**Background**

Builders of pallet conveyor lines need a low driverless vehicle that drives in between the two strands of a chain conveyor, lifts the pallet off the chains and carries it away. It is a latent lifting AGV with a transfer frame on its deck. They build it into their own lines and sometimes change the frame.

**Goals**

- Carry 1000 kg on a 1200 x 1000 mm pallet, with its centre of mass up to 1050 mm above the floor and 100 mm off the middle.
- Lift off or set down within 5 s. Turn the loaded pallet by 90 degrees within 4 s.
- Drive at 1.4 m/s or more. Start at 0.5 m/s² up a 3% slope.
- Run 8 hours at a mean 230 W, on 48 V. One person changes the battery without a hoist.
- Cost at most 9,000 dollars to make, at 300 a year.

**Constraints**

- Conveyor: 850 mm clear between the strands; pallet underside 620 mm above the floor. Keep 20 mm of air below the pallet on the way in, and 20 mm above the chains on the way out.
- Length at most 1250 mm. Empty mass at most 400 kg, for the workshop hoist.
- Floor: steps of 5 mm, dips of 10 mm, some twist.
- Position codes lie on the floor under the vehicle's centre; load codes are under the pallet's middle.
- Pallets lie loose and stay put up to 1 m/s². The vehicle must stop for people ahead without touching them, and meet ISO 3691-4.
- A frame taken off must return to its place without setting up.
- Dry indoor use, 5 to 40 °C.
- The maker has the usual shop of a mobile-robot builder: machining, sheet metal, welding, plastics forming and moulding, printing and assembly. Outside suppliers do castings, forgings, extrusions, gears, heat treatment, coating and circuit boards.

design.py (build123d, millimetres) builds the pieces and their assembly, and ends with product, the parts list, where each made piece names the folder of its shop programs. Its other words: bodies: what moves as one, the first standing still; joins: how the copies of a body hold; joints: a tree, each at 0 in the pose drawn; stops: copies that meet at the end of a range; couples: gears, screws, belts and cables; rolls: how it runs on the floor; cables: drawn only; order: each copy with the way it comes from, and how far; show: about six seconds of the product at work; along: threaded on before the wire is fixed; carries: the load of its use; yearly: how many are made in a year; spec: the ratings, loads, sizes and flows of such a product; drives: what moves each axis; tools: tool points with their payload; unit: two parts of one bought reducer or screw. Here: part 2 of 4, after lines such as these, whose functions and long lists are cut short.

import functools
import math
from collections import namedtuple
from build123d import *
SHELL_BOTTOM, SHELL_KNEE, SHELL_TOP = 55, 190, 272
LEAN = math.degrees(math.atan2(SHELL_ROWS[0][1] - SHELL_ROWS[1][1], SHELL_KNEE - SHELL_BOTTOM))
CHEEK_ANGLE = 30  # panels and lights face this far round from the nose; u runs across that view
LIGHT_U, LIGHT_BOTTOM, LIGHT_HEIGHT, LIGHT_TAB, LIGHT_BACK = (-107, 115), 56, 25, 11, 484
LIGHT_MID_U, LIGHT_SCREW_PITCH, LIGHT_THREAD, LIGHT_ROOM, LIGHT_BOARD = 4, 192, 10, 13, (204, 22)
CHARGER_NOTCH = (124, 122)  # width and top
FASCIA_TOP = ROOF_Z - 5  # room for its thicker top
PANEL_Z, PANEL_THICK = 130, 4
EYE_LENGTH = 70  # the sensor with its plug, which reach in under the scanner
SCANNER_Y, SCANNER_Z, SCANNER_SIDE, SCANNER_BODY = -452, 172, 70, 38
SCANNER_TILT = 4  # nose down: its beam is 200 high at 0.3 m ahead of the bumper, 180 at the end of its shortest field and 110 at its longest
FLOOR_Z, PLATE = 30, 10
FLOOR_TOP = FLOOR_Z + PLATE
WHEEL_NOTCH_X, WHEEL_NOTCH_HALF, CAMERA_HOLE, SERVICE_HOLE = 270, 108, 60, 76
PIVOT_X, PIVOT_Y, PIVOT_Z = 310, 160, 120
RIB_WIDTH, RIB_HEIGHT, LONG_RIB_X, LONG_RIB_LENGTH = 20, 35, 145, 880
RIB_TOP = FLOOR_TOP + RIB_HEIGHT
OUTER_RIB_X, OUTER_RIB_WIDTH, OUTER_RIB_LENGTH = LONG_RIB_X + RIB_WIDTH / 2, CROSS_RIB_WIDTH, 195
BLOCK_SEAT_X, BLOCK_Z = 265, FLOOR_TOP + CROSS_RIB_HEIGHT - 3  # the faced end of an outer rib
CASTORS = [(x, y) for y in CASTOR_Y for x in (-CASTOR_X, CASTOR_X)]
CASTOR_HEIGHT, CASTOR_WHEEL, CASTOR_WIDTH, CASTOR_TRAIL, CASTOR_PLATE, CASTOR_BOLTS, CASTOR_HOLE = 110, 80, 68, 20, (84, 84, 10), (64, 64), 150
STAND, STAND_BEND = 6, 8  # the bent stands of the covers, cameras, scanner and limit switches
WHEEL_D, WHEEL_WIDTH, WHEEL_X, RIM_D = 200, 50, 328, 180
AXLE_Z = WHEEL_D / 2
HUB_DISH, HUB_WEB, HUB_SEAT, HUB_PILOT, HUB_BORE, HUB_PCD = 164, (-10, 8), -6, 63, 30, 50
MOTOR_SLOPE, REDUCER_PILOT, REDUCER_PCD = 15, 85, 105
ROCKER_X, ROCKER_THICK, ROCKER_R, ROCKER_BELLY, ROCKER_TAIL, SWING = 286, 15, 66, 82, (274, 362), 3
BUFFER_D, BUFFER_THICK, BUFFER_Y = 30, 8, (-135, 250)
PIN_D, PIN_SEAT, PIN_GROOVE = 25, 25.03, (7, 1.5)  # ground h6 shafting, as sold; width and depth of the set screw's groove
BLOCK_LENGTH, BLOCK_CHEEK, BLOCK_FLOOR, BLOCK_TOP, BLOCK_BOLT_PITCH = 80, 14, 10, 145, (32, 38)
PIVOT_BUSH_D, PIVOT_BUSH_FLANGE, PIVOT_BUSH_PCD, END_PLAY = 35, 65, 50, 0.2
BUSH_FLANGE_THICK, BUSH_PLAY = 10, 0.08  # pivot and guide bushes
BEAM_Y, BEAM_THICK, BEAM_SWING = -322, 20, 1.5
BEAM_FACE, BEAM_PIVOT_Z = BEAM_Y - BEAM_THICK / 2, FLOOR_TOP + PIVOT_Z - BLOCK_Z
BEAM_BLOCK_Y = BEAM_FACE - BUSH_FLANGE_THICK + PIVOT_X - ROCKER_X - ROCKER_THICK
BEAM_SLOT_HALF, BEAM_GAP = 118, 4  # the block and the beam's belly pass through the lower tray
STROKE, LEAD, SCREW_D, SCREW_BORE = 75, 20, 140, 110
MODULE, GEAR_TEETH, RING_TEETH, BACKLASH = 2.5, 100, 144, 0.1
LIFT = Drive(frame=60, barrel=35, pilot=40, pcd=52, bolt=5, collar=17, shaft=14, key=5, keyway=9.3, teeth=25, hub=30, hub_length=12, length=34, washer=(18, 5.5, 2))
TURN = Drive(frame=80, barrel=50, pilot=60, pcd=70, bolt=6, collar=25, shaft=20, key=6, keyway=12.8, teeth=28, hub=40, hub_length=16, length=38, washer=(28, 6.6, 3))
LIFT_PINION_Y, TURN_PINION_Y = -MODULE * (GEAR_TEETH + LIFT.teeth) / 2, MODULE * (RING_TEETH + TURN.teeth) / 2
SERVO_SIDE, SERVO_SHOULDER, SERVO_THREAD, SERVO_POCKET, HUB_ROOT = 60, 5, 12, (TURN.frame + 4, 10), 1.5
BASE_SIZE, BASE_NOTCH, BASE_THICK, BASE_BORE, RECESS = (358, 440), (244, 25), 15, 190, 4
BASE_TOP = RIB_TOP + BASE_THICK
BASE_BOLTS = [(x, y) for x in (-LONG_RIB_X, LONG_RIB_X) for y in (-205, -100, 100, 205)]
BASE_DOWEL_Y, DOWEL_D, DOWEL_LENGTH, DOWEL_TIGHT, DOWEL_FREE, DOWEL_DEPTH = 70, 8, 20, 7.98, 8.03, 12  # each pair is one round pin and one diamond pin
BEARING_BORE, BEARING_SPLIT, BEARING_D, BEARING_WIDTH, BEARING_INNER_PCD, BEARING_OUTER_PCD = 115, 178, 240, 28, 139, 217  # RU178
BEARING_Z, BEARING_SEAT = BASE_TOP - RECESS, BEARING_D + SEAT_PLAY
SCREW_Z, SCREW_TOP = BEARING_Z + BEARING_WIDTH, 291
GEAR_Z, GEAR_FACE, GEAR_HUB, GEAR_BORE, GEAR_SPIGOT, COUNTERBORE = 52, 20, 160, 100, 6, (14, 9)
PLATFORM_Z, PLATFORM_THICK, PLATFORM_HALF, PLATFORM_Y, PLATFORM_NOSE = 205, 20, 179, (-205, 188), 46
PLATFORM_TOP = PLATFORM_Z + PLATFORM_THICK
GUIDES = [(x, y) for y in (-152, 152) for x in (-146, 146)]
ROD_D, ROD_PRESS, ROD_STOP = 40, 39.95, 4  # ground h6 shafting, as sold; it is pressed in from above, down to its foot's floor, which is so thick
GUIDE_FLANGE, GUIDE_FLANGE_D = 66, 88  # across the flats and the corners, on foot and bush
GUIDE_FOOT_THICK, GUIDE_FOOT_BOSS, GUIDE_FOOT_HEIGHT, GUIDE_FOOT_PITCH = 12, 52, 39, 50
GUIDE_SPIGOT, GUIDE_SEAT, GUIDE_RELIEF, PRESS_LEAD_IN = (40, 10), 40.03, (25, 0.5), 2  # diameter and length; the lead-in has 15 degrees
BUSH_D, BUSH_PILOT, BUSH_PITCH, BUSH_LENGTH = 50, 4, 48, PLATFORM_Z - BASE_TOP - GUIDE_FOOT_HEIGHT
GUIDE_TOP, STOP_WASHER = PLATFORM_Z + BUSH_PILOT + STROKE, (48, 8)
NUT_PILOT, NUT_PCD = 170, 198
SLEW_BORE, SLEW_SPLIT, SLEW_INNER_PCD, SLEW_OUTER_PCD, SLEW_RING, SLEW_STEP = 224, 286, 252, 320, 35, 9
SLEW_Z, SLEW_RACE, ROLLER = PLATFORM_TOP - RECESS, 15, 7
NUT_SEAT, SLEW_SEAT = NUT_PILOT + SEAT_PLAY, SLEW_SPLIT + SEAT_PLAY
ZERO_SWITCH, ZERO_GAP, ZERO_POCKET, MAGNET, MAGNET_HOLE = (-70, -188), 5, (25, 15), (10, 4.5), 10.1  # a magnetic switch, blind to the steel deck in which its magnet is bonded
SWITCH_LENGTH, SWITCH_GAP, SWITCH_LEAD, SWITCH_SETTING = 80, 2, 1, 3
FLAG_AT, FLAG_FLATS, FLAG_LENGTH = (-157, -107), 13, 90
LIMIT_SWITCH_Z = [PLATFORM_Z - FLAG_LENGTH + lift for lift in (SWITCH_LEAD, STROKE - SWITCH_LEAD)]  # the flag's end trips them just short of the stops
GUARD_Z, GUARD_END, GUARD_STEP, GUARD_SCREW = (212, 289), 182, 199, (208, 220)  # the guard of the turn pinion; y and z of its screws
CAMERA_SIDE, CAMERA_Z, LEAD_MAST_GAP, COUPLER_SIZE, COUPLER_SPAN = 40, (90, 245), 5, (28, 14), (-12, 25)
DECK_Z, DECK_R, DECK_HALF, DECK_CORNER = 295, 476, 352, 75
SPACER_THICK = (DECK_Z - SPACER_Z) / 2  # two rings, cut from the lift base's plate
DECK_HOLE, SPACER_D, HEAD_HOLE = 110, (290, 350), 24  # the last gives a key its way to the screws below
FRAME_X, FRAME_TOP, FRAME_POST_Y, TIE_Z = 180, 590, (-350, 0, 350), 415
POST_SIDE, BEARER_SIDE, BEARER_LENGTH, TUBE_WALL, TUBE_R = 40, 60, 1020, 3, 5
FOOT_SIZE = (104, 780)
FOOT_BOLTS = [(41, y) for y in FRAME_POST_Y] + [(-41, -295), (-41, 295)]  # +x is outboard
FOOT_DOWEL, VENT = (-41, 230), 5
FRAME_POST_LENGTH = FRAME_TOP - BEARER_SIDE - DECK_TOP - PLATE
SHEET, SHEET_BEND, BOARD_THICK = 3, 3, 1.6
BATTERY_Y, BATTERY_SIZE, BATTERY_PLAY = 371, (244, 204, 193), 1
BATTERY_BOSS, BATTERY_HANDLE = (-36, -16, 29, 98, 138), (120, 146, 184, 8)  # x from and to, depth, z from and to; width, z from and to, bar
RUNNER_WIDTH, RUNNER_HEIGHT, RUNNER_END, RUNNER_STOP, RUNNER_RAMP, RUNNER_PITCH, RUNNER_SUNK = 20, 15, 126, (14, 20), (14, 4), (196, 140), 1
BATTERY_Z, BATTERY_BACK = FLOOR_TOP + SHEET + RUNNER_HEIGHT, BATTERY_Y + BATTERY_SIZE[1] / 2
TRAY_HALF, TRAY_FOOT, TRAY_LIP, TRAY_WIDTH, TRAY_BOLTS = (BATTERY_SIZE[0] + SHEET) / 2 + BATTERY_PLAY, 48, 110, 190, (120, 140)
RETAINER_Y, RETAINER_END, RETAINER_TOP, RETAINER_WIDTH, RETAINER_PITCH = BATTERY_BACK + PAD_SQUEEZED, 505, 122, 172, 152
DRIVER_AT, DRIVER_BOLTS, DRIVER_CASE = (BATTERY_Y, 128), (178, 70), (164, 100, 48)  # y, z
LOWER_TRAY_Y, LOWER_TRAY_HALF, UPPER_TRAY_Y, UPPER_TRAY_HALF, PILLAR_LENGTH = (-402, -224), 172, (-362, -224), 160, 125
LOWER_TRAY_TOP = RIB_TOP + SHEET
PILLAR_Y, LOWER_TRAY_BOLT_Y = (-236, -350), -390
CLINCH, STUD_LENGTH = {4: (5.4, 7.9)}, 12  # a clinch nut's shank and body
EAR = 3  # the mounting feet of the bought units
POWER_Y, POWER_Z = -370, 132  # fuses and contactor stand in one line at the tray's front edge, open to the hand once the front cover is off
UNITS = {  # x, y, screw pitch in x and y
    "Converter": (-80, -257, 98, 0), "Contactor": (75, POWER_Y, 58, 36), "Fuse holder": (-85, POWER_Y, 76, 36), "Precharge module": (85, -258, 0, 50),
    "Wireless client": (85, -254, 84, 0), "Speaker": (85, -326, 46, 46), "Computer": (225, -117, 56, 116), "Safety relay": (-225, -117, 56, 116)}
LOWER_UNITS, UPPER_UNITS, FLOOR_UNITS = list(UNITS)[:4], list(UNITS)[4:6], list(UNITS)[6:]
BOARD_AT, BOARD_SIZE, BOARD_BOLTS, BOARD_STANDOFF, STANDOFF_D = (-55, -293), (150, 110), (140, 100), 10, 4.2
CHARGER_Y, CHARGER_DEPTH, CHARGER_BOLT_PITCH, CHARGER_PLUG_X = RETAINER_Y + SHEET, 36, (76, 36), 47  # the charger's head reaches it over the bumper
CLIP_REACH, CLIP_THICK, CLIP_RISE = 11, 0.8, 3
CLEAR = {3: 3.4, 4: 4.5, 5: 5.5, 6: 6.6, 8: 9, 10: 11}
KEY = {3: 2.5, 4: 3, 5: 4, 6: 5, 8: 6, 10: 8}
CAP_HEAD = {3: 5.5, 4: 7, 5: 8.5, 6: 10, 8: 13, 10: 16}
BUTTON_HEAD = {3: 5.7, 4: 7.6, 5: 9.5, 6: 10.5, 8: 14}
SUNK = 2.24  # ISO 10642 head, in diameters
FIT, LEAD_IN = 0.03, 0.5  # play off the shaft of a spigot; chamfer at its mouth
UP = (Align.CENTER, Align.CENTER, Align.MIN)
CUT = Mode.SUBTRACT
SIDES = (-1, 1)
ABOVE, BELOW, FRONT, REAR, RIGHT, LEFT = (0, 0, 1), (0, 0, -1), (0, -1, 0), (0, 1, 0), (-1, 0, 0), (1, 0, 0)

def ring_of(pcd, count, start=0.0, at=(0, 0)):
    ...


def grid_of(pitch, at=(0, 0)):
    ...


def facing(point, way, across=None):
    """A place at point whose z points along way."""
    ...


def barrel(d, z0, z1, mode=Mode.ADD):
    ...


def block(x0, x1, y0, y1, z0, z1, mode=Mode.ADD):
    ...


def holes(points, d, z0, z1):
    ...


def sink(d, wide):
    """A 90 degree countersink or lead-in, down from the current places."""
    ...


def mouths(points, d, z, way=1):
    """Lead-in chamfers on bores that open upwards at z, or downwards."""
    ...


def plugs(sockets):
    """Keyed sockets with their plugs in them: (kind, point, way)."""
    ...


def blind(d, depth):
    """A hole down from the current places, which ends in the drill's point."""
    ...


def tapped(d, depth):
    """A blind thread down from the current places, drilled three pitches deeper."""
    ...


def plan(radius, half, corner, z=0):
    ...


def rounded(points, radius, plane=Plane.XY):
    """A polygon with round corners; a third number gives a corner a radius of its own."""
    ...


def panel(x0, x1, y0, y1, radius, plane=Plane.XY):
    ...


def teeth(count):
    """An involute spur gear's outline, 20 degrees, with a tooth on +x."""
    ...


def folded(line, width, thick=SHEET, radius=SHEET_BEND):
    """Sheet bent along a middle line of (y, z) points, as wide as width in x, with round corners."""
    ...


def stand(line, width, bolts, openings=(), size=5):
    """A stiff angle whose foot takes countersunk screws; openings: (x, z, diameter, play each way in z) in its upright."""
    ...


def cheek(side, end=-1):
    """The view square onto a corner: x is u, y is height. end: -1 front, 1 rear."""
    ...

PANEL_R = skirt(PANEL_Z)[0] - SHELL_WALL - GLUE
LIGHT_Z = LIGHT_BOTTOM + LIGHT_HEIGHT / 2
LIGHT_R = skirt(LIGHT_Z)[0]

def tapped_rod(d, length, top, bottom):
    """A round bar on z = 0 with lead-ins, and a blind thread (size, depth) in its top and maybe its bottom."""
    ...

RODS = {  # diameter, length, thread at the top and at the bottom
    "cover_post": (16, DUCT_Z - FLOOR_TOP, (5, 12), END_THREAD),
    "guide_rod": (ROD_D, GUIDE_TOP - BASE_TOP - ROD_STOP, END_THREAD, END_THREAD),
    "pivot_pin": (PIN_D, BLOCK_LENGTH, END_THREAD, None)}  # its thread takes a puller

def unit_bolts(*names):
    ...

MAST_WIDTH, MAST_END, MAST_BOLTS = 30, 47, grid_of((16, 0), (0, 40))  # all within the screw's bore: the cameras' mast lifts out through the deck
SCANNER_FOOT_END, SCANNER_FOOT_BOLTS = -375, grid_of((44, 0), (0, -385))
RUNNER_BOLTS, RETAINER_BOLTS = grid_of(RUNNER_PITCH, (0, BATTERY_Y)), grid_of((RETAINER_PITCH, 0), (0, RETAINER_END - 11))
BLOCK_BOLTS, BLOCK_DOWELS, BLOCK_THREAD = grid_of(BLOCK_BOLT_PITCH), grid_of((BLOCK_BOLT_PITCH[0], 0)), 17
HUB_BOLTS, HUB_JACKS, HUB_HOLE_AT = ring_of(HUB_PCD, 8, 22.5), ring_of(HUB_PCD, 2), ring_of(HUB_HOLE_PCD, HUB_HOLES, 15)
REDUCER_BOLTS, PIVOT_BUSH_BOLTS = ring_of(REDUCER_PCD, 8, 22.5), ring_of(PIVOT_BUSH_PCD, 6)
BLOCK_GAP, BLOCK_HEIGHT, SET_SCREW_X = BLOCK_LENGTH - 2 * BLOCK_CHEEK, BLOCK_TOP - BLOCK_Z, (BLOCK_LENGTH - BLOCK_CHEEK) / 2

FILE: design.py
def make_pivot_bush():
    """The flange's face is z = 0; both its ends are thrust faces."""
    with BuildPart() as p:
        start, end = (PIVOT_X + s * (BLOCK_GAP - END_PLAY) / 2 - ROCKER_X - ROCKER_THICK for s in SIDES)
        barrel(PIVOT_BUSH_D - FIT, start, end)
        barrel(PIN_D + BUSH_PLAY, start, end, CUT)
        chamfer(p.edges().filter_by(GeomType.CIRCLE), LEAD_IN)
        add(tube(PIVOT_BUSH_FLANGE, PIN_D + 4, BUSH_FLANGE_THICK))
        holes(PIVOT_BUSH_BOLTS, CLEAR[6], 0, BUSH_FLANGE_THICK)
    return p.part


def make_buffer():
    with BuildPart() as p:
        barrel(BUFFER_D, 0, BUFFER_THICK)
    return p.part


def octagon(side, corner, plane):
    a, b = side / 2, side / 2 - corner
    return rounded([(a, -b), (a, b), (b, a), (-b, a), (-a, b), (-a, -b), (-b, -a), (b, -a)], 0, plane)


def servo(side, start, length, z):
    """A servo motor along +x: front flange, stator, brake and encoder cap."""
    at = lambda x: Plane.YZ.offset(start + x * length).shift_origin((start + x * length, 0, z))
    for x0, x1, less, corner in ((0, 0.08, 0, 5), (0.08, 0.58, 0, side / 6), (0.58, 0.84, 2, side / 8), (0.84, 1, 6, side / 6)):
        extrude(octagon(side - less, corner, at(x0)), (x1 - x0) * length, dir=(1, 0, 0))


TRAVEL_MOTOR_Z, TRAVEL_MOTOR_X, TRAVEL_FLANGE, TRAVEL_OUTPUT = -60, (110, 285), 12, WHEEL_X + HUB_SEAT - ROCKER_X
TRAVEL_SOCKET, LEVER_SOCKET = ("travel", (160, 0, 56), LEFT), ("signal", (128, 0, 56), RIGHT)


def make_travel_gearmotor():
    """The reducer. Its flange face is z = 0, the output +z and the motor's adapter +x."""
    with BuildPart() as p:
        barrel(122, -TRAVEL_FLANGE, 0)
        barrel(REDUCER_PILOT - FIT, 0, ROCKER_THICK)
        chamfer(p.edges().sort_by(Axis.Z)[-1], LEAD_IN)
        barrel(88, -25, 0)
        extrude(octagon(88, 24, Plane.XY.offset(-101)), 82, dir=(0, 0, 1))
        extrude(octagon(76, 16, Plane.YZ.offset(30).shift_origin((30, 0, TRAVEL_MOTOR_Z))), TRAVEL_MOTOR_X[0] - 30, dir=(1, 0, 0))
        barrel(HUB_PILOT + 0.07, -10, ROCKER_THICK, CUT)
        holes(REDUCER_BOLTS, 8, -TRAVEL_FLANGE, 0)
    return p.part


def make_travel_motor():
    """Along x from the wheel's axis. It stands on its reducer with the socket uppermost on both sides."""
    with BuildPart() as p:
        start, end = TRAVEL_MOTOR_X
        servo(80, start, end - start, 0)
        block(128, 158, -15, 15, 38, 71)
        plugs([TRAVEL_SOCKET, LEVER_SOCKET])
        block(end, end + 6, -7, 7, -10, 30)  # the lever that frees the brake by hand, and stays over centre; drawn shut
        block(end, end + 8, -8, 8, -28, -10)  # its switch: both contacts are forced open before the brake lets go
        with Locations(facing((end, 0, 23), LEFT)):
            barrel(12, 0, 24)
    return p.part


def make_travel_output():
    with BuildPart() as p:
        barrel(HUB_PILOT - FIT, -9.95, TRAVEL_OUTPUT)
        chamfer(p.edges().sort_by(Axis.Z)[-1], LEAD_IN)
        holes(HUB_BOLTS, 6, TRAVEL_OUTPUT - 14, TRAVEL_OUTPUT)
    return p.part


def tube(outer, inner, length):
    with BuildPart() as p:
        barrel(outer, 0, length)
        barrel(inner, 0, length, CUT)
    return p.part


# ======== Lift and turntable
BEARING_INNER_BOLTS, BEARING_OUTER_BOLTS = ring_of(BEARING_INNER_PCD, 12, 15), ring_of(BEARING_OUTER_PCD, 12, 15)
LIFT_SERVO_BOLTS, TURN_SERVO_BOLTS = ring_of(LIFT.pcd, 4, 45, (0, LIFT_PINION_Y)), ring_of(TURN.pcd, 4, 45, (0, TURN_PINION_Y))
BASE_DOWELS = grid_of((2 * LONG_RIB_X, 0), (0, BASE_DOWEL_Y))
BASE_FOOT_BOLTS, PLATFORM_BUSH_BOLTS = ([at for guide in GUIDES for at in grid_of((pitch, pitch), guide)] for pitch in (GUIDE_FOOT_PITCH, BUSH_PITCH))
LIMIT_X, LIMIT_Y = FLAG_AT[0], FLAG_AT[1] + FLAG_FLATS / 2 + SWITCH_GAP
LIMIT_BOLTS = grid_of((18, 0), (LIMIT_X, LIMIT_Y + 50))
BASE_SEATS = {LIFT.pilot: [(0, LIFT_PINION_Y)], GUIDE_SEAT: GUIDES}


def make_lift_base():
    with BuildPart() as p:
        with BuildSketch() as s:
            Rectangle(*BASE_SIZE)
            with GridLocations(0, BASE_SIZE[1], 1, 2):  # room for the cameras' leads and the turn motor's plug
                Rectangle(BASE_NOTCH[0], 2 * BASE_NOTCH[1], mode=CUT)
            fillet(s.vertices(), 6)
        extrude(amount=BASE_THICK)
        barrel(BASE_BORE, 0, BASE_THICK, CUT)
        barrel(BEARING_SEAT, BASE_THICK - RECESS, BASE_THICK, CUT)
        mouths([(0, 0)], BEARING_SEAT, BASE_THICK)
        for d, points in BASE_SEATS.items():
            holes(points, d, 0, BASE_THICK)
            mouths(points, d, BASE_THICK)
        for d, points in ((8, BEARING_OUTER_BOLTS + BASE_FOOT_BOLTS), (5, LIMIT_BOLTS), (CLEAR[LIFT.bolt], LIFT_SERVO_BOLTS), (CLEAR[10], BASE_BOLTS), (DOWEL_FREE, BASE_DOWELS)):
            holes(points, d, 0, BASE_THICK)
        with Locations(*(facing((x, y, 0), BELOW) for x, y in LIFT_SERVO_BOLTS)):
            sink(CLEAR[LIFT.bolt], SUNK * LIFT.bolt)
    return p.part


def race(d, z, half, mode=Mode.ADD):
    """A bearing's row of crossed rollers, drawn as one ring of their section"""
    revolve(rounded([(d / 2 - half, z), (d / 2, z - half), (d / 2 + half, z), (d / 2, z + half)], 0, Plane.XZ), Axis.Z, mode=mode)


def make_main_bearing_outer():
    with BuildPart() as p:
        barrel(BEARING_D - 0.02, 0, BEARING_WIDTH)
        chamfer(p.edges().filter_by(GeomType.CIRCLE), 1)
        barrel(BEARING_SPLIT + 0.1, 0, BEARING_WIDTH, CUT)
        race(BEARING_SPLIT, BEARING_WIDTH / 2, ROLLER + 0.04, CUT)
        holes(BEARING_OUTER_BOLTS, CLEAR[8], 0, BEARING_WIDTH)
        holes(BEARING_OUTER_BOLTS, COUNTERBORE[0], BEARING_WIDTH - COUNTERBORE[1], BEARING_WIDTH)
    return p.part


def make_main_bearing_inner():
    with BuildPart() as p:
        barrel(BEARING_SPLIT, 0, BEARING_WIDTH)
        barrel(BEARING_BORE, 0, BEARING_WIDTH, CUT)
        chamfer(p.edges().filter_by(GeomType.CIRCLE), 1)
        race(BEARING_SPLIT, BEARING_WIDTH / 2, ROLLER)
        holes(BEARING_INNER_BOLTS, CLEAR[8], 0, BEARING_WIDTH)
    return p.part


GEAR_SHOULDER = BEARING_Z - GEAR_Z
GEAR_SPIGOT_D, GEAR_HEIGHT = BEARING_BORE - FIT, GEAR_SHOULDER + GEAR_SPIGOT


def root_of(builder, d, z):
    """The edge where a hub meets its wheel."""
    return [e for e in builder.edges().filter_by(GeomType.CIRCLE) if abs(2 * e.radius - d) < 0.01 and abs(e.arc_center.Z - z) < 0.01]


def make_lift_gear():
    with BuildPart() as p:
        barrel(GEAR_SPIGOT_D, 0, GEAR_HEIGHT)
        chamfer(p.edges().sort_by(Axis.Z)[-1], LEAD_IN)
        barrel(GEAR_HUB, 0, GEAR_SHOULDER)
        extrude(teeth(GEAR_TEETH), GEAR_FACE, dir=(0, 0, 1))
        fillet(root_of(p, GEAR_HUB, GEAR_FACE), HUB_ROOT)
        barrel(GEAR_BORE, 0, GEAR_HEIGHT, CUT)
        holes(BEARING_INNER_BOLTS, CLEAR[8], 0, GEAR_SHOULDER)
        holes(BEARING_INNER_BOLTS, COUNTERBORE[0], 0, COUNTERBORE[1])
    return p.part


def pinion(drive):
    with BuildPart() as p:
        barrel(drive.hub, 0, drive.length)
        extrude(Pos(0, 0, drive.hub_length) * teeth(drive.teeth), drive.length - drive.hub_length, dir=(0, 0, 1))
        fillet(root_of(p, drive.hub, drive.hub_length), HUB_ROOT)
        barrel(drive.shaft, 0, drive.length, CUT)
        mouths([(0, 0)], drive.shaft, 0, -1)
        block(0, drive.keyway, -drive.key / 2, drive.key / 2, 0, drive.length, CUT)  # DIN 6885 key
    return p.part


def make_pinion():
    return pinion(LIFT)


def make_turn_pinion():
    return pinion(TURN)


SCREW_FLANGE = 14


def make_ball_screw():  # its groove and the nut's balls are left off
    with BuildPart() as p:
        barrel(SCREW_D, 0, SCREW_TOP - SCREW_Z)
        barrel(BEARING_BORE - FIT, -GEAR_SPIGOT, 0)
        chamfer([p.edges().filter_by(GeomType.CIRCLE).sort_by(Axis.Z)[k] for k in (0, -1)], LEAD_IN)
        barrel(165, 0, SCREW_FLANGE + 4)
        barrel(SCREW_BORE, SCREW_FLANGE + 8, SCREW_TOP - SCREW_Z, CUT)
        barrel(GEAR_BORE, -GEAR_SPIGOT, SCREW_FLANGE + 8, CUT)
        holes(BEARING_INNER_BOLTS, 8, 0, SCREW_FLANGE)
    return p.part


NUT_BOLTS, NUT_FLANGE = ring_of(NUT_PCD, 8, 22.5), 15


def make_ball_nut():
    """The flange's face is z = 0."""
    with BuildPart() as p:
        barrel(NUT_PILOT - FIT, 0, 8)
        chamfer(p.edges().sort_by(Axis.Z)[-1], LEAD_IN)
        barrel(216, -NUT_FLANGE, 0)
        barrel(176, -60, 0)
        barrel(SCREW_D + 0.1, -60, 8, CUT)
        holes(NUT_BOLTS, 8, -NUT_FLANGE, 0)
    return p.part


def motor_z(drive):
    return -drive.barrel - SERVO_SIDE / 2


def servo_gearmotor(drive):
    """A 400 W motor on a right-angle planetary reducer. The flange face is z = 0, the output +z and the motor +x."""
    z = motor_z(drive)
    barrel(drive.frame, -drive.barrel, 0)
    barrel(drive.pilot - FIT, 0, 3)
    extrude(octagon(SERVO_SIDE, 8, Plane.XY.offset(z - SERVO_SIDE / 2)), SERVO_SIDE, dir=(0, 0, 1))
    extrude(octagon(54, 12, Plane.YZ.offset(25).shift_origin((25, 0, z))), 17, dir=(1, 0, 0))
    servo(SERVO_SIDE, 42, 135, z)
    barrel(drive.collar + 0.1, -20, 3, CUT)
    holes(ring_of(drive.pcd, 4, 45), drive.bolt, -SERVO_THREAD, 0)


LIFT_SOCKET, TURN_SOCKET = ("servo", (140, -SERVO_SIDE / 2 - 6, motor_z(LIFT)), FRONT), ("servo", (94, 0, motor_z(TURN) - SERVO_SIDE / 2 - 16), RIGHT)


def make_lift_gearmotor():
    with BuildPart() as p:
        servo_gearmotor(LIFT)
        chamfer(p.faces().sort_by(Axis.Z)[-1].outer_wire().edges(), LEAD_IN)
        plugs([LIFT_SOCKET])
    return p.part


def make_turn_gearmotor():
    with BuildPart() as p:
        servo_gearmotor(TURN)
        chamfer(p.faces().sort_by(Axis.Z)[-1].outer_wire().edges(), LEAD_IN)
        block(96, 118, -13, 13, motor_z(TURN) - SERVO_SIDE, motor_z(TURN))
        plugs([TURN_SOCKET])
    return p.part


def shaft_tip(drive):
    return SERVO_SHOULDER + drive.length - 1


def servo_output(drive):
    with BuildPart() as p:
        tip = shaft_tip(drive)
        barrel(drive.shaft - 0.02, 0, tip)
        chamfer(p.edges().sort_by(Axis.Z)[-1], LEAD_IN)
        barrel(drive.collar, -19.95, SERVO_SHOULDER)
        block(drive.keyway - drive.key - 0.3, drive.keyway - 0.3, 0.01 - drive.key / 2, drive.key / 2 - 0.01, SERVO_SHOULDER + 4, tip - 3)
        barrel(drive.bolt, tip - 16, tip, CUT)
    return p.part


def make_guide_rod():
    return tapped_rod(*RODS["guide_rod"])


def guide_flange(z):
    with BuildSketch(Plane.XY.offset(z)) as s:
        Circle(GUIDE_FLANGE_D / 2)
        Rectangle(GUIDE_FLANGE, GUIDE_FLANGE, mode=Mode.INTERSECT)
    return s.sketch


GUIDE_FOOT_BOLTS = grid_of((GUIDE_FOOT_PITCH, GUIDE_FOOT_PITCH))


def make_guide_foot():
    """A socket whose floor sets the rod's height; a screw from below holds the rod down. The boss is the lift's lower stop."""
    with BuildPart() as p:
        spigot, under = GUIDE_SPIGOT
        barrel(spigot, -under, 0)
        chamfer(p.edges().sort_by(Axis.Z)[0], LEAD_IN)
        extrude(guide_flange(0), GUIDE_FOOT_THICK)
        barrel(GUIDE_FOOT_BOSS, 0, GUIDE_FOOT_HEIGHT)
        fillet(root_of(p, GUIDE_FOOT_BOSS, GUIDE_FOOT_THICK), HUB_ROOT)
        barrel(ROD_PRESS, ROD_STOP, GUIDE_FOOT_HEIGHT, CUT)
        barrel(GUIDE_RELIEF[0], ROD_STOP - GUIDE_RELIEF[1], ROD_STOP, CUT)
        with Locations((0, 0, GUIDE_FOOT_HEIGHT - PRESS_LEAD_IN)):
            Cone(ROD_PRESS / 2, ROD_PRESS / 2 + LEAD_IN, PRESS_LEAD_IN, align=UP, mode=CUT)
        barrel(CLEAR[8], -under, ROD_STOP, CUT)
        with Locations(facing((0, 0, -under), BELOW)):
            sink(CLEAR[8], SUNK * 8)
        holes(GUIDE_FOOT_BOLTS, CLEAR[8], 0, GUIDE_FOOT_THICK)
    return p.part

def make_guide_bush():
    """The flange's face is z = 0, and the pilot stands above it."""
    with BuildPart() as p:
        barrel(BUSH_D - FIT, -BUSH_LENGTH, BUSH_PILOT)
        extrude(guide_flange(-BUSH_FLANGE_THICK), BUSH_FLANGE_THICK)
        barrel(ROD_D + BUSH_PLAY, -BUSH_LENGTH, BUSH_PILOT, CUT)
        chamfer([edge for k in (0, -1) for edge in p.faces().sort_by(Axis.Z)[k].edges()], LEAD_IN)
        holes(grid_of((BUSH_PITCH, BUSH_PITCH)), CLEAR[6], -BUSH_FLANGE_THICK, 0)
    return p.part


def make_stop_washer():
    with BuildPart() as p:
        add(tube(STOP_WASHER[0], CLEAR[8], STOP_WASHER[1]))
        with Locations((0, 0, STOP_WASHER[1])):
            sink(CLEAR[8], SUNK * 8)
    return p.part


SLEW_INNER_BOLTS, SLEW_OUTER_BOLTS = ring_of(SLEW_INNER_PCD, 8), ring_of(SLEW_OUTER_PCD, 8, 22.5)
SWITCH_HOLE, GUARD_THREAD = 12.5, 8
AT_GUARD_TAPS = [facing((s * PLATFORM_NOSE, *GUARD_SCREW), (s, 0, 0)) for s in SIDES]


def make_platform():
    with BuildPart() as p:
        with BuildSketch() as s:
            add(panel(-PLATFORM_HALF, PLATFORM_HALF, *PLATFORM_Y, 12))
            with Locations((0, TURN_PINION_Y - 30)):
                SlotCenterToCenter(60, 2 * PLATFORM_NOSE, rotation=90)
            fillet([v for v in s.vertices() if abs(v.Y - PLATFORM_Y[1]) < 0.01 and abs(v.X) < 2 * PLATFORM_NOSE], 10)
        extrude(amount=PLATFORM_THICK)
        barrel(NUT_SEAT, 0, PLATFORM_THICK, CUT)
        barrel(SLEW_SEAT, PLATFORM_THICK - RECESS, PLATFORM_THICK, CUT)
        holes([(0, TURN_PINION_Y)], SERVO_POCKET[0], 0, SERVO_POCKET[1])
        holes([ZERO_SWITCH], ZERO_POCKET[0], 0, ZERO_POCKET[1])  # the switch's lower nut sits in it
        mouths([(0, 0)], SLEW_SEAT, PLATFORM_THICK)
        mouths([(0, 0)], NUT_SEAT, 0, -1)
        mouths([(0, TURN_PINION_Y)], TURN.pilot, SERVO_POCKET[1], -1)
        mouths(GUIDES, BUSH_D, 0, -1)
        for d, points in ((TURN.pilot, [(0, TURN_PINION_Y)]), (BUSH_D, GUIDES), (6, PLATFORM_BUSH_BOLTS), (8, [*SLEW_INNER_BOLTS, FLAG_AT]), (CLEAR[8], NUT_BOLTS),
                          (CLEAR[TURN.bolt], TURN_SERVO_BOLTS), (SWITCH_HOLE, [ZERO_SWITCH])):
            holes(points, d, 0, PLATFORM_THICK)
        with Locations(*(Pos(0, 0, -PLATFORM_Z) * at for at in AT_GUARD_TAPS)):
            tapped(4, GUARD_THREAD)
    return p.part


GUARD_SHOULDER, GUARD_CORNER = PLATFORM_TOP + 2, 3


def make_pinion_guard():
    """Rolled round the platform's nose; above the platform its legs run on to the toothed ring."""
    with BuildPart() as p:
        with BuildSketch(Plane.XY.offset(GUARD_Z[0])), Locations((0, TURN_PINION_Y - 50)):
            SlotCenterToCenter(100, 2 * (PLATFORM_NOSE + SHEET), rotation=90)
            SlotCenterToCenter(100, 2 * PLATFORM_NOSE, rotation=90, mode=CUT)
        extrude(amount=GUARD_Z[1] - GUARD_Z[0])
        back = TURN_PINION_Y + 2 * PLATFORM_NOSE
        side = [(GUARD_STEP, GUARD_Z[0]), (back, GUARD_Z[0]), (back, GUARD_Z[1]), (GUARD_END, GUARD_Z[1]), (GUARD_END, GUARD_SHOULDER), (GUARD_STEP, GUARD_SHOULDER)]
        extrude(rounded(side, GUARD_CORNER, Plane.YZ), 2 * PLATFORM_NOSE, both=True, mode=Mode.INTERSECT)
        with Locations(*AT_GUARD_TAPS):
            barrel(CLEAR[5], -1, SHEET + 1, CUT)
    return p.part


def make_slewing_inner():
    with BuildPart() as p:
        top = SLEW_RING + RECESS
        barrel(SLEW_SPLIT - FIT, 0, top)
        barrel(SLEW_BORE, 0, top, CUT)
        chamfer(p.edges().filter_by(GeomType.CIRCLE), 1)
        race(SLEW_SPLIT, SLEW_STEP + SLEW_RACE, ROLLER)
        holes(SLEW_INNER_BOLTS, CLEAR[8], 0, top)
        holes(SLEW_INNER_BOLTS, COUNTERBORE[0], top - COUNTERBORE[1], top)
    return p.part


def make_slewing_outer():
    with BuildPart() as p:
        extrude(teeth(RING_TEETH), SLEW_RING, dir=(0, 0, 1))
        barrel(SLEW_SPLIT + 0.07, 0, SLEW_RING, CUT)
        race(SLEW_SPLIT, SLEW_RACE, ROLLER + 0.04, CUT)
        holes(SLEW_OUTER_BOLTS, 10, 0, SLEW_RING)
    return p.part


def make_deck_spacer():
    with BuildPart() as p:
        add(tube(SPACER_D[1], SPACER_D[0], SPACER_THICK))
        holes(SLEW_OUTER_BOLTS, CLEAR[10], 0, SPACER_THICK)
    return p.part


LIMIT_UPRIGHT = LIMIT_Y + 25
LIMIT_LINE = [(LIMIT_Y + 62, STAND / 2), (LIMIT_UPRIGHT, STAND / 2), (LIMIT_UPRIGHT, LIMIT_SWITCH_Z[1] + 13 - BASE_TOP)]
LIMIT_BRACKET = LIMIT_LINE, 40, [(x - LIMIT_X, y) for x, y in LIMIT_BOLTS], [(0, z - BASE_TOP, SWITCH_HOLE, SWITCH_SETTING) for z in LIMIT_SWITCH_Z]


def make_limit_bracket():
    return stand(*LIMIT_BRACKET)


def make_proximity_switch():
    """The sensing face is z = 0."""
    with BuildPart() as p:
        barrel(12, 4 - SWITCH_LENGTH, 0)
        barrel(9, -SWITCH_LENGTH, 0)
    return p.part


def make_zero_magnet():
    with BuildPart() as p:
        barrel(MAGNET[0], 0, MAGNET[1])
    return p.part


MAST_Y = CAMERA_SIDE / 2 + STAND / 2
MAST = [(MAST_END, STAND / 2), (MAST_Y, STAND / 2), (MAST_Y, CAMERA_Z[1] - FLOOR_TOP)]
CAMERA_BOLTS = [(x, z) for z in (CAMERA_Z[0] + CAMERA_SIDE / 2, CAMERA_Z[1] - CAMERA_SIDE / 2) for x in (-8, 8)]
CAMERA_MAST = MAST, MAST_WIDTH, MAST_BOLTS, [(x, z - FLOOR_TOP, CLEAR[4], 0) for x, z in CAMERA_BOLTS], 4
CAMERA_SOCKET = ("signal", (0, 0, -CAMERA_SIDE - 14), LEFT)  # an angled M8 plug
COUPLER_BOLTS = [(x, 0) for x, _ in CAMERA_BOLTS[:2]]
COUPLER_BELOW, COUPLER_ABOVE = ([("signal", (s * COUPLER_SIZE[0] / 4, -COUPLER_SIZE[1] / 2, z), way) for s in SIDES] for z, way in zip(COUPLER_SPAN, (BELOW, ABOVE)))


def make_camera_mast():
    return stand(*CAMERA_MAST)


def make_camera_coupler():
    """Its back is y = 0, and its screws are at z = 0."""
    with BuildPart() as p:
        (width, depth), (bottom, top) = COUPLER_SIZE, COUPLER_SPAN
        extrude(panel(-width / 2, width / 2, -depth, 0, 3, Plane.XY.offset(bottom)), top - bottom)
        plugs(COUPLER_BELOW + COUPLER_ABOVE)
        with Locations(*(facing((x, 0, z), REAR) for x, z in COUPLER_BOLTS)):
            barrel(4, -8, 0, CUT)
    return p.part


def make_cable_clip():
    """Its cable runs along y, over the origin."""
    with BuildPart() as p:
        with BuildSketch(Plane.XZ):
            SlotCenterToCenter(2 * CLIP_RISE, 5.2 + 2 * CLIP_THICK, rotation=90)
            Rectangle(CLIP_REACH + 5, CLIP_THICK, align=Align.MIN)
            SlotCenterToCenter(2 * CLIP_RISE, 5.2, rotation=90, mode=CUT)
            Rectangle(40, 20, align=(Align.CENTER, Align.MAX), mode=CUT)
        extrude(amount=5, both=True)
        holes([(CLIP_REACH, 0)], CLEAR[4], 0, CLIP_THICK)
    return p.part


def make_camera():
    """It looks along +z from z = 0."""
    with BuildPart() as p:
        half = CAMERA_SIDE / 2
        extrude(panel(-half, half, -half, half, 5), -CAMERA_SIDE)
        barrel(20, 0, 12)
        barrel(14, 10, 12, CUT)
        with PolarLocations(15, 8):  # ring light
            barrel(5, 0, 2)
        with Locations((-5, 0)):
            barrel(9, CAMERA_SOCKET[1][2], -CAMERA_SIDE)
        plugs([CAMERA_SOCKET])
        with Locations(*(facing((x, half, -half), (0, 1, 0)) for x, _ in CAMERA_BOLTS[:2])):
            barrel(4, -8, 0, CUT)
    return p.part


# ======== Deck and transfer frame
FRAME_BOLTS = [(s * (FRAME_X + x), s * y) for s in SIDES for x, y in FOOT_BOLTS]
FRAME_DOWELS = [(s * (FRAME_X + FOOT_DOWEL[0]), s * FOOT_DOWEL[1]) for s in SIDES]


def make_deck():
    with BuildPart() as p:
        extrude(plan(DECK_R, DECK_HALF, DECK_CORNER), PLATE, dir=(0, 0, 1))
        for d, points in ((DECK_HOLE, [(0, 0)]), (CLEAR[10], SLEW_OUTER_BOLTS), (10, FRAME_BOLTS), (DOWEL_TIGHT, FRAME_DOWELS)):
            holes(points, d, 0, PLATE)
        with Locations(facing((*ZERO_SWITCH, 0), BELOW)):
            blind(MAGNET_HOLE, MAGNET[1])
        with Locations(*((x, y, PLATE) for x, y in SLEW_OUTER_BOLTS)):
            sink(CLEAR[10], SUNK * 10)
    return p.part


def make_frame_foot():
    with BuildPart() as p:
        extrude(panel(-FOOT_SIZE[0] / 2, FOOT_SIZE[0] / 2, -FOOT_SIZE[1] / 2, FOOT_SIZE[1] / 2, 10), PLATE)
        holes(FOOT_BOLTS, CLEAR[10], 0, PLATE)
        holes([FOOT_DOWEL], DOWEL_FREE, 0, PLATE)
        holes([(x - FRAME_X, y) for x, y in SLEW_OUTER_BOLTS if x > FRAME_X - FOOT_SIZE[0] / 2], HEAD_HOLE, 0, PLATE)
    return p.part


TUBES = {"frame_post": (POST_SIDE, FRAME_POST_LENGTH), "frame_tie": (POST_SIDE, 2 * FRAME_X - POST_SIDE), "bearer": (BEARER_SIDE, BEARER_LENGTH - 2 * TUBE_WALL)}
VENT_FROM_END = 60


def square_tube(side, length):
    """Along z from 0, with a vent for welding in its -x wall."""
    with BuildPart() as p:
        with BuildSketch():
            RectangleRounded(side, side, TUBE_R)
            RectangleRounded(side - 2 * TUBE_WALL, side - 2 * TUBE_WALL, TUBE_R - TUBE_WALL, mode=CUT)
        extrude(amount=length)
        with Locations(facing((0, 0, VENT_FROM_END), (-1, 0, 0))):
            barrel(VENT, 0, side, CUT)
    return p.part


def make_frame_post():
    return square_tube(*TUBES["frame_post"])


def make_frame_tie():
    return square_tube(*TUBES["frame_tie"])


def make_bearer():
    return square_tube(*TUBES["bearer"])


def make_bearer_cap():
    with BuildPart() as p:
        half = BEARER_SIDE / 2 - 1
        extrude(panel(-half, half, -half, half, TUBE_R - 1), TUBE_WALL)
    return p.part


# ======== Electrics
TRAY_HEIGHT = BATTERY_Z + BATTERY_SIZE[2] + BATTERY_PLAY + SHEET - FLOOR_TOP
BATTERY_TRAY = [(TRAY_FOOT, SHEET / 2), (TRAY_HALF, SHEET / 2), (TRAY_HALF, TRAY_HEIGHT - SHEET / 2), (TRAY_LIP, TRAY_HEIGHT - SHEET / 2)]
TRAY_HOLES = {CLEAR[size]: grid_of((along, 0), (0, across / 2)) for size, (across, along) in ((6, TRAY_BOLTS), (5, RUNNER_PITCH))}
DRIVER_HOLES = grid_of(DRIVER_BOLTS, (0, DRIVER_AT[1] - FLOOR_TOP))


def make_battery_tray():
    """One half of the bay: a channel whose lip keeps the battery down, and whose back carries a driver. Its y runs across the robot."""
    with BuildPart() as p:
        add(folded(BATTERY_TRAY, TRAY_WIDTH))
        for d, points in TRAY_HOLES.items():
            holes(points, d, 0, SHEET)
        with Locations(*(facing((x, 0, z), (0, 1, 0)) for x, z in DRIVER_HOLES)):
            barrel(4, TRAY_HALF - SHEET, TRAY_HALF + SHEET, CUT)
    return p.part


RUNNER_HOLES, RUNNER_SINK = [(s * RUNNER_PITCH[1] / 2, RUNNER_HEIGHT, RUNNER_WIDTH / 2) for s in SIDES], SUNK * 5 + 2 * RUNNER_SUNK


def make_battery_runner():
    """Its x runs along the robot, and its y is the height: a stop in front, a ramp behind."""
    with BuildPart() as p:
        face, (thick, rise), (run, fall), top = -BATTERY_SIZE[1] / 2, RUNNER_STOP, RUNNER_RAMP, RUNNER_HEIGHT
        side = [(face - thick, 0), (RUNNER_END, 0), (RUNNER_END, top - fall), (RUNNER_END - run, top), (face, top), (face, top + rise), (face - thick, top + rise)]
        extrude(rounded(side, 3), RUNNER_WIDTH)
        with Locations(*(facing(at, (0, 1, 0)) for at in RUNNER_HOLES)):
            barrel(CLEAR[5], -top, 0, CUT)
            sink(CLEAR[5], RUNNER_SINK)
    return p.part


RETAINER = [(RETAINER_END, SHEET / 2), (RETAINER_Y + SHEET / 2, SHEET / 2), (RETAINER_Y + SHEET / 2, RETAINER_TOP - FLOOR_TOP)]
CHARGER_BOTTOM, CHARGER_TOP = SHELL_BOTTOM + 2 - FLOOR_TOP, CHARGER_NOTCH[1] - 2 - FLOOR_TOP
CHARGER_BOLTS = grid_of(CHARGER_BOLT_PITCH, (0, (CHARGER_BOTTOM + CHARGER_TOP) / 2))  # x, z


def make_battery_retainer():
    with BuildPart() as p:
        add(folded(RETAINER, RETAINER_WIDTH))
        holes(RETAINER_BOLTS, CLEAR[6], 0, SHEET)
        with Locations(*(facing((x, RETAINER_Y, z), REAR) for x, z in CHARGER_BOLTS)):
            barrel(CLEAR[4], 0, SHEET, CUT)
    return p.part


POWER_PLUG_AT, SIGNAL_PLUG_AT = (BATTERY_SIZE[1] / 2 + 18, 126), (BATTERY_SIZE[1] / 2 + 8, 106)  # y, z
BATTERY_SOCKETS = {"drives": ("power", (BATTERY_BOSS[0], *POWER_PLUG_AT), RIGHT), "charge": ("power", (BATTERY_BOSS[1], *POWER_PLUG_AT), LEFT),
                   "bus": ("signal", (BATTERY_BOSS[0], *SIGNAL_PLUG_AT), RIGHT), "wake": ("signal", (BATTERY_BOSS[1], *SIGNAL_PLUG_AT), LEFT)}


def make_battery():
    with BuildPart() as p:
        (x0, x1, depth, z0, z1), (width, low, high, bar), back = BATTERY_BOSS, BATTERY_HANDLE, BATTERY_SIZE[1] / 2
        Box(*BATTERY_SIZE, align=UP)
        fillet(p.edges(), 6)
        block(x0, x1, back, back + depth, z0, z1)
        plugs(BATTERY_SOCKETS.values())
        with BuildSketch(Plane.XZ.offset(-back)), Locations((0, (low + high) / 2)):  # the handle, folded flat
            RectangleRounded(width, high - low, 1.5 * bar)
            RectangleRounded(width - 2 * bar, high - low - 2 * bar, bar / 2, mode=CUT)
        extrude(amount=-bar)
    return p.part


def tray(half, span, clear, units, more=None):
    with BuildPart() as p:
        extrude(panel(-half, half, *span, 10), SHEET)
        holes(clear, CLEAR[6], 0, SHEET)
        holes(unit_bolts(*units), CLINCH[4][0], 0, SHEET)
        if more:
            holes(*more, 0, SHEET)
    return p.part


PILLARS = [(s * LONG_RIB_X, y) for s in SIDES for y in PILLAR_Y]
LOWER_TRAY_BOLTS = grid_of((2 * LONG_RIB_X, 0), (0, LOWER_TRAY_BOLT_Y))
BOARD_POSTS = grid_of(BOARD_BOLTS, BOARD_AT)


def make_lower_tray():
    with BuildPart() as p:
        add(tray(LOWER_TRAY_HALF, LOWER_TRAY_Y, PILLARS + LOWER_TRAY_BOLTS, LOWER_UNITS))
        with BuildSketch() as window:
            with Locations((0, BEAM_Y)):
                Rectangle(2 * BEAM_SLOT_HALF, BEAM_THICK + 2 * BEAM_GAP)
            with Locations((0, BEAM_BLOCK_Y)):
                Rectangle(OUTER_RIB_WIDTH + 2 * BEAM_GAP, BLOCK_LENGTH + 2 * BEAM_GAP)
            fillet(window.vertices(), BEAM_GAP)
        extrude(amount=SHEET, mode=CUT)
    return p.part


def make_service_plug():
    with BuildPart() as p:
        barrel(SERVICE_HOLE + 4, PLATE, PLATE + 1.5)
        barrel(SERVICE_HOLE, 0, PLATE)
        with Locations((0, 0, -1.5)):
            Cone(SERVICE_HOLE / 2 - 0.5, SERVICE_HOLE / 2 + 0.7, 1.5, align=UP)
        barrel(SERVICE_HOLE - 5, -1.5, PLATE, CUT)
    return p.part


def make_upper_tray():
    return tray(UPPER_TRAY_HALF, UPPER_TRAY_Y, PILLARS, UPPER_UNITS, (BOARD_POSTS, STANDOFF_D))


def make_control_board():
    with BuildPart() as p:
        Box(*BOARD_SIZE, BOARD_THICK, align=UP)
        holes(grid_of(BOARD_BOLTS), 3.2, 0, BOARD_THICK)
    return p.part


def boxed_unit(pitch, foot, case, fins, sockets):
    """A bought unit: a foot with screw holes, and a case with its sockets, ribbed on top if it sheds heat."""
    with BuildPart() as p:
        (fw, fd), (w, d, h) = foot, case
        extrude(panel(-fw / 2, fw / 2, -fd / 2, fd / 2, 3), EAR)
        extrude(panel(-w / 2, w / 2, -d / 2, d / 2, min(w, d) / 2 - 0.5 if w == d else 3), h)
        if fins:
            with Locations((0, 0, h)), GridLocations(w / (fins + 1), 0, fins, 1):
                Box(w / (fins + 1) / 2, d, 10, mode=CUT)
        plugs(sockets.values())
        holes(grid_of(pitch), CLEAR[4], 0, EAR)
    return p.part


CASES = {  # foot, case, cooling ribs
    "Computer": ((80, 128), (80, 104, 90), 9), "Converter": ((110, 66), (86, 66, 32), 9), "Contactor": ((70, 48), (46, 46, 68), 0),
    "Fuse holder": ((88, 48), (62, 34, 68), 0), "Precharge module": ((60, 62), (60, 38, 30), 0), "Safety relay": ((80, 128), (80, 104, 70), 0),
    "Wireless client": ((96, 50), (70, 50, 28), 0), "Speaker": ((56, 56), (52, 52, 26), 0)}


def on_top(unit, kind, pitch, *rows):
    """Sockets on a unit's top, row by row from the front; None leaves a place empty."""
    spot = lambda k, count, step: (k - (count - 1) / 2) * step
    return {name: (kind, (spot(i, len(row), pitch[0]), spot(j, len(rows), pitch[1]), CASES[unit][1][2]), ABOVE) for j, row in enumerate(rows) for i, name in enumerate(row) if name}


def in_line(unit):
    """The terminals of the drives' rail, at both ends of a unit."""
    return {name: ("power", (s * CASES[unit][1][0] / 2, 0, POWER_Z - LOWER_TRAY_TOP), (s, 0, 0)) for name, s in zip(("in", "out"), SIDES)}


SOCKETS = {
    "Fuse holder": in_line("Fuse holder") | on_top("Fuse holder", "signal", (20, 0), ("logic", "brakes")),
    "Contactor": in_line("Contactor") | on_top("Contactor", "signal", (20, 0), ("coil", "precharge")),
    "Precharge module": on_top("Precharge module", "signal", (0, 0), ("contactor",)),
    "Converter": on_top("Converter", "signal", (50, 30), ("in", "board"), ("safety", "computer")),
    "Computer": on_top("Computer", "data", (26, 34), ("load camera", "scanner", None), ("floor camera", "wireless", "service"), ("supply", "board", None)),
    "Safety relay": on_top("Safety relay", "signal", (26, 26), ("front edge", "reset", "rear bumper"), ("left lever", "scanner", "supply"),
                           ("drivers", "front stop", "coil"), ("rear stop", "board", "right lever")),
    "Wireless client": {"computer": ("data", (35, -14, 16), LEFT)}, "Speaker": {"board": ("signal", (-26, 0, 14), RIGHT)}}
DRIVER_SOCKETS = {s * u: (kind, (s * u, DRIVER_CASE[1] / 2, z), REAR) for s in SIDES  # by their place along its top; the inner pair is the brakes' 48 V, in and out
                  for kind, u, z in (("phases", 69, 36), ("power", 44, 36), ("signal", 24, 36), ("signal", 8, 36), ("signal", 33, 14))}


def make_unit(name):
    return boxed_unit(UNITS[name][2:], *CASES[name], SOCKETS[name])


def make_servo_driver():
    return boxed_unit(DRIVER_BOLTS, (TRAY_WIDTH, DRIVER_CASE[1]), DRIVER_CASE, 13, DRIVER_SOCKETS)


def spacer(d, flats, length):
    with BuildPart() as p:
        with BuildSketch():
            RegularPolygon(flats / 2, 6, major_radius=False)
        extrude(amount=length)
        barrel(d, -2 * d, 0)
        barrel(d, length - 14, length, CUT)
    return p.part


AT_SCANNER = Pos(0, SCANNER_Y, SCANNER_Z) * Rot(SCANNER_TILT, 0, 0)
SCANNER_BOLTS, SCANNER_BRACKET_TOP = grid_of((48, 0), (0, 18)), FASCIA_TOP - 8
AT_SCANNER_SCREWS = [AT_SCANNER * facing((x, SCANNER_SIDE / 2 + STAND, z), REAR) for x, z in SCANNER_BOLTS]
SCANNER_SOCKETS = [("data", (s * 22, 0, 0), BELOW) for s in SIDES]


def scanner_back(z):
    """The middle of the bracket's leaning upright at that height."""
    tilt = math.radians(SCANNER_TILT)
    return SCANNER_Y + (SCANNER_SIDE + STAND) / 2 / math.cos(tilt) - (z - SCANNER_Z) * math.tan(tilt)


SCANNER_LINE = [(SCANNER_FOOT_END, STAND / 2), *((scanner_back(z), z - FLOOR_TOP) for z in (FLOOR_TOP + STAND / 2, SCANNER_BRACKET_TOP))]
SCANNER_BRACKET, SCANNER_BRACKET_HOLES = (SCANNER_LINE, SCANNER_SIDE, SCANNER_FOOT_BOLTS), [Pos(0, 0, -FLOOR_TOP) * at for at in AT_SCANNER_SCREWS]


def make_scanner_bracket():
    with BuildPart() as p:
        add(stand(*SCANNER_BRACKET))
        with Locations(*SCANNER_BRACKET_HOLES):
            barrel(CLEAR[4], -STAND - 1, 1, CUT)
    return p.part


def make_scanner():
    with BuildPart() as p:
        half = SCANNER_SIDE / 2
        extrude(panel(-half, half, -half, half, 5), SCANNER_BODY)
        chamfer(p.faces().sort_by(Axis.Z)[-1].edges(), 1.5)
        with Locations((0, 0, SCANNER_BODY)):
            Cone(31, 28, 34, align=UP)  # the optics' hood
        fillet(p.faces().sort_by(Axis.Z)[-1].edges(), 4)
        plugs(SCANNER_SOCKETS)
        with Locations(*(facing((x, half, z), REAR) for x, z in SCANNER_BOLTS)):
            barrel(4, -8, 0, CUT)
    return p.part


CHARGER_SOCKET = ("power", (CHARGER_PLUG_X, POWER_PLUG_AT[0] + BATTERY_Y - CHARGER_Y, CHARGER_TOP), ABOVE)


def make_charging_block():
    """Its back is y = 0."""
    with BuildPart() as p:
        w = CHARGER_NOTCH[0] - 4
        extrude(panel(-w / 2, w / 2, CHARGER_BOTTOM, CHARGER_TOP, 5, Plane.XZ), -CHARGER_DEPTH)
        for s in SIDES:  # copper contact plates
            block(s * 28 - 20, s * 28 + 20, CHARGER_DEPTH, CHARGER_DEPTH + 3, 28, CHARGER_TOP - 10)
        plugs([CHARGER_SOCKET])
        with Locations(*(facing((x, 0, z), FRONT) for x, z in CHARGER_BOLTS)):
            barrel(4, -8, 0, CUT)
    return p.part


def panel_part(head, thread=22, depth=32):
    """A panel-mounted unit: the panel's face is z = 0; head is its outline (radius, z) from the bezel's rim to the axis."""
    with BuildPart() as p:
        revolve(rounded([(0, -depth), (thread / 2 - 1.5, -depth), (thread / 2 - 1.5, -12), (thread / 2, -12), (thread / 2, 0), *head], 0, Plane.XZ), Axis.Z)
    return p.part


def make_push_button():
    return panel_part([(13, 0), (13, 1), (11, 2.5), (9.5, 2.5), (9.5, 1.5), (8, 1.5), (8, 3), (0, 3)])


def make_stop_button():
    return panel_part([(14, 0), (14, 3), (9, 3), (9, 6), (16, 6), (16, 11), (13, 14), (0, 15)], depth=40)


def make_key_switch():
    with BuildPart() as p:
        add(panel_part([(14, 0), (14, 2), (11, 5), (0, 5)], depth=40))
        block(-2.5, 2.5, -10, 10, 5, 12)
    return p.part


def make_service_port():
    with BuildPart() as p:
        add(panel_part([(14, 0), (14, 4), (0, 4)]))
        block(-6, 6, -5, 5, -8, 4, CUT)
    return p.part


def make_obstacle_sensor():
    return panel_part([(8.5, 0), (8.5, 1), (7, 2.5), (5, 2.5), (0, 3.5)], thread=12, depth=EYE_LENGTH)


def nut(bore, flats, height):
    with BuildPart() as p:
        with BuildSketch():
            RegularPolygon(flats / 2, 6, major_radius=False)
            Circle(bore / 2, mode=CUT)
        extrude(amount=height)
    return p.part


# ======== Screws: the face that bears on the work is z = 0
@functools.cache
def screw(name):
    standard, size = name.split()
    d, length = map(int, size[1:].split("x"))
    shank = [(0, -length), (d / 2 - 0.1 * d, -length), (d / 2, 0.1 * d - length)]
    if standard == "ISO4762":
        r, top, key = CAP_HEAD[d] / 2, d, KEY[d]
        outline = [*shank, (d / 2, 0), (r, 0), (r, 0.9 * d), (r - 0.1 * d, top), (0, top)]
    elif standard == "ISO7380":
        r, top, key = BUTTON_HEAD[d] / 2, 0.55 * d, {3: 2, 4: 2.5, 5: 3, 6: 4, 8: 5}[d]
        outline = [*shank, (d / 2, 0), (r, 0), (r, 0.15 * top), (0.85 * r, 0.55 * top), (0.5 * r, top), (0, top)]
    elif standard == "ISO4026":
        top, key = 0, d / 2
        outline = [*shank, (d / 2, 0), (0, 0)]
    else:
        r, top, key = SUNK * d / 2, 0, {4: 2.5, 5: 3, 8: 5, 10: 6}[d]
        outline = [*shank, (d / 2, d / 2 - r), (r, 0), (0, 0)]
    with BuildPart() as p:
        revolve(rounded(outline, 0, Plane.XZ), Axis.Z)
        with BuildSketch(Plane.XY.offset(top)):
            RegularPolygon(key / 2, 6, major_radius=False)
        extrude(amount=-0.4 * d, mode=CUT)
    return p.part


def make_dowel():
    with BuildPart() as p:
        barrel(DOWEL_D, 0, DOWEL_LENGTH)
        chamfer(p.edges().filter_by(GeomType.CIRCLE), 0.8)
    return p.part


def make_diamond_pin():
    """Ground to m6, as the round pins are. Its head touches only across y, so the pitch to its round partner may stray by 0.2."""
    with BuildPart() as p:
        add(make_dowel())
        with BuildSketch(Plane.XY.offset(DOWEL_LENGTH / 2)):
            Circle(DOWEL_D)
            Polygon((3.2, 0), (0, 5.2), (-3.2, 0), (0, -5.2), align=None, mode=CUT)
        extrude(amount=DOWEL_LENGTH / 2, mode=CUT)
    return p.part


def make_standoff():
    return tube(STANDOFF_D, 3, BOARD_STANDOFF)


def clinch_nut(d):
    with BuildPart() as p:
        barrel(CLINCH[d][0], -0.9, 0)
        barrel(CLINCH[d][1], 0, 2)
        barrel(d, -0.9, 2, CUT)
    return p.part


def make_stud():
    with BuildPart() as p:
        barrel(4, 0, STUD_LENGTH)
        chamfer(p.edges().sort_by(Axis.Z)[-1], 0.45)
    return p.part

def make_lock_nut():
    with BuildPart() as p:
        add(nut(4, 7, 3.2))
        with Locations((0, 0, 3.2)):
            Cone(3.3, 2.8, 1.8, align=UP)
        barrel(4, 0, 5, CUT)
    return p.part


# ======== Places
def from_above(points, z):
    return [Pos(x, y, z) for x, y in points]


def from_below(points, z):
    return [facing((x, y, z), (0, 0, -1)) for x, y in points]


def on_each(places, inner):
    return [place * spot for place in places for spot in inner]


SLOPE = (0, math.cos(math.radians(MOTOR_SLOPE)), math.sin(math.radians(MOTOR_SLOPE)))
AT_CASTORS = from_above(CASTORS, 0)
OUTBOARD = [Rot(0, 0, 90 - 90 * s) for s in SIDES]  # turns a piece's +x to the right side, or leaves it on the left
AT_BLOCKS = [Pos(s * PIVOT_X, PIVOT_Y, BLOCK_Z) * turn for s, turn in zip(SIDES, OUTBOARD)]
AT_PIVOT_BUSHES = [facing((s * (ROCKER_X + ROCKER_THICK), PIVOT_Y, PIVOT_Z), (s, 0, 0), REAR) for s in SIDES]
AT_BEAM_BLOCK = Pos(0, BEAM_BLOCK_Y, FLOOR_TOP) * Rot(0, 0, 90)
AT_BEAM_BUSH = facing((0, BEAM_FACE - BUSH_FLANGE_THICK, BEAM_PIVOT_Z), REAR, LEFT)  # the beam sits on its longer end
AT_PINS = [*(facing((s * (PIVOT_X - BLOCK_LENGTH / 2), PIVOT_Y, PIVOT_Z), (s, 0, 0)) for s in SIDES), facing((0, BEAM_BLOCK_Y - BLOCK_LENGTH / 2, BEAM_PIVOT_Z), REAR)]
AT_PADS = [Pos(*at, CASTOR_HEIGHT) * turn for pair in (CASTORS[2:], CASTORS[:2]) for at, turn in zip(pair, OUTBOARD)]
AT_BUFFERS = [Pos(s * (ROCKER_X + ROCKER_THICK / 2), y, FLOOR_TOP) for s in SIDES for y in BUFFER_Y] + [Pos(s * LONG_RIB_X, BEAM_Y, LOWER_TRAY_TOP) for s in SIDES]
AT_REDUCERS = [facing((s * ROCKER_X, 0, AXLE_Z), (s, 0, 0), SLOPE) for s in SIDES]
AT_MOTORS = [Pos(s * (ROCKER_X + TRAVEL_MOTOR_Z), 0, AXLE_Z) * Rot(0, 0, 90) * Rot(0, -MOTOR_SLOPE, 0) for s in SIDES]
AT_WHEELS = [facing((s * WHEEL_X, 0, AXLE_Z), (s, 0, 0), SLOPE) for s in SIDES]
AT_LIFT_SERVO = facing((0, LIFT_PINION_Y, BASE_TOP), BELOW, FRONT)
AT_TURN_SERVO = Pos(0, TURN_PINION_Y, PLATFORM_Z + SERVO_POCKET[1])
AT_LIFT_PINION, AT_TURN_PINION = (at * Pos(0, 0, SERVO_SHOULDER) for at in (AT_LIFT_SERVO, AT_TURN_SERVO * Rot(0, 0, 90 + 180 / TURN.teeth)))
AT_SWITCHES = [*(facing((LIMIT_X, LIMIT_Y, z), (0, -1, 0), (1, 0, 0)) for z in LIMIT_SWITCH_Z), Pos(*ZERO_SWITCH, DECK_Z - ZERO_GAP)]
AT_CAMERAS = [Pos(0, 0, CAMERA_Z[0]) * Rot(0, 180, 0), Pos(0, 0, CAMERA_Z[1])]
AT_MASTS = [Pos(0, 0, FLOOR_TOP), Pos(0, -LEAD_MAST_GAP, FLOOR_TOP) * Rot(0, 0, 180)]
AT_COUPLER = Pos(0, -LEAD_MAST_GAP - MAST_Y - STAND / 2, CAMERA_BOLTS[-1][1])
AT_DOWELS, AT_DIAMONDS = ([Pos(*BASE_DOWELS[k], RIB_TOP - DOWEL_LENGTH / 2), *on_each(AT_BLOCKS, [Pos(*BLOCK_DOWELS[k], -DOWEL_LENGTH / 2)]),
                           Pos(*FRAME_DOWELS[k], DECK_Z) * Rot(0, 0, math.degrees(math.atan2(*FRAME_DOWELS[1][::-1]))),
                           AT_BEAM_BLOCK * Pos(*BLOCK_DOWELS[k], -DOWEL_LENGTH / 2)] for k in (0, 1))
SWITCH_SEATS = [(LIMIT_Y - LIMIT_UPRIGHT + STAND / 2, STAND)] * 2 + [(PLATFORM_TOP - AT_SWITCHES[2].position.Z, PLATFORM_THICK - ZERO_POCKET[1])]
AT_ENDS = [Rot(0, 0, 0), Rot(0, 0, 180)]
AT_LIGHTS = on_each(AT_ENDS, [Rot(0, 0, s * CHEEK_ANGLE) * Pos(0, -LIGHT_R, LIGHT_Z) * Rot(-LEAN, 0, 0) * Pos(0, LIGHT_R, 0) * Rot(0, 90 - 90 * s, 0) for s in SIDES])
AT_LIGHT_BOARDS = on_each(AT_LIGHTS, [facing((LIGHT_MID_U, BOARD_THICK - LIGHT_BACK, 0), (0, -1, 0), (1, 0, 0))])
AT_BUTTON_PANELS, AT_STOP_PANELS = (on_each(AT_ENDS, [cheek(s).location * Pos(0, PANEL_Z, PANEL_R) * Rot(-LEAN, 0, 0)]) for s in SIDES)
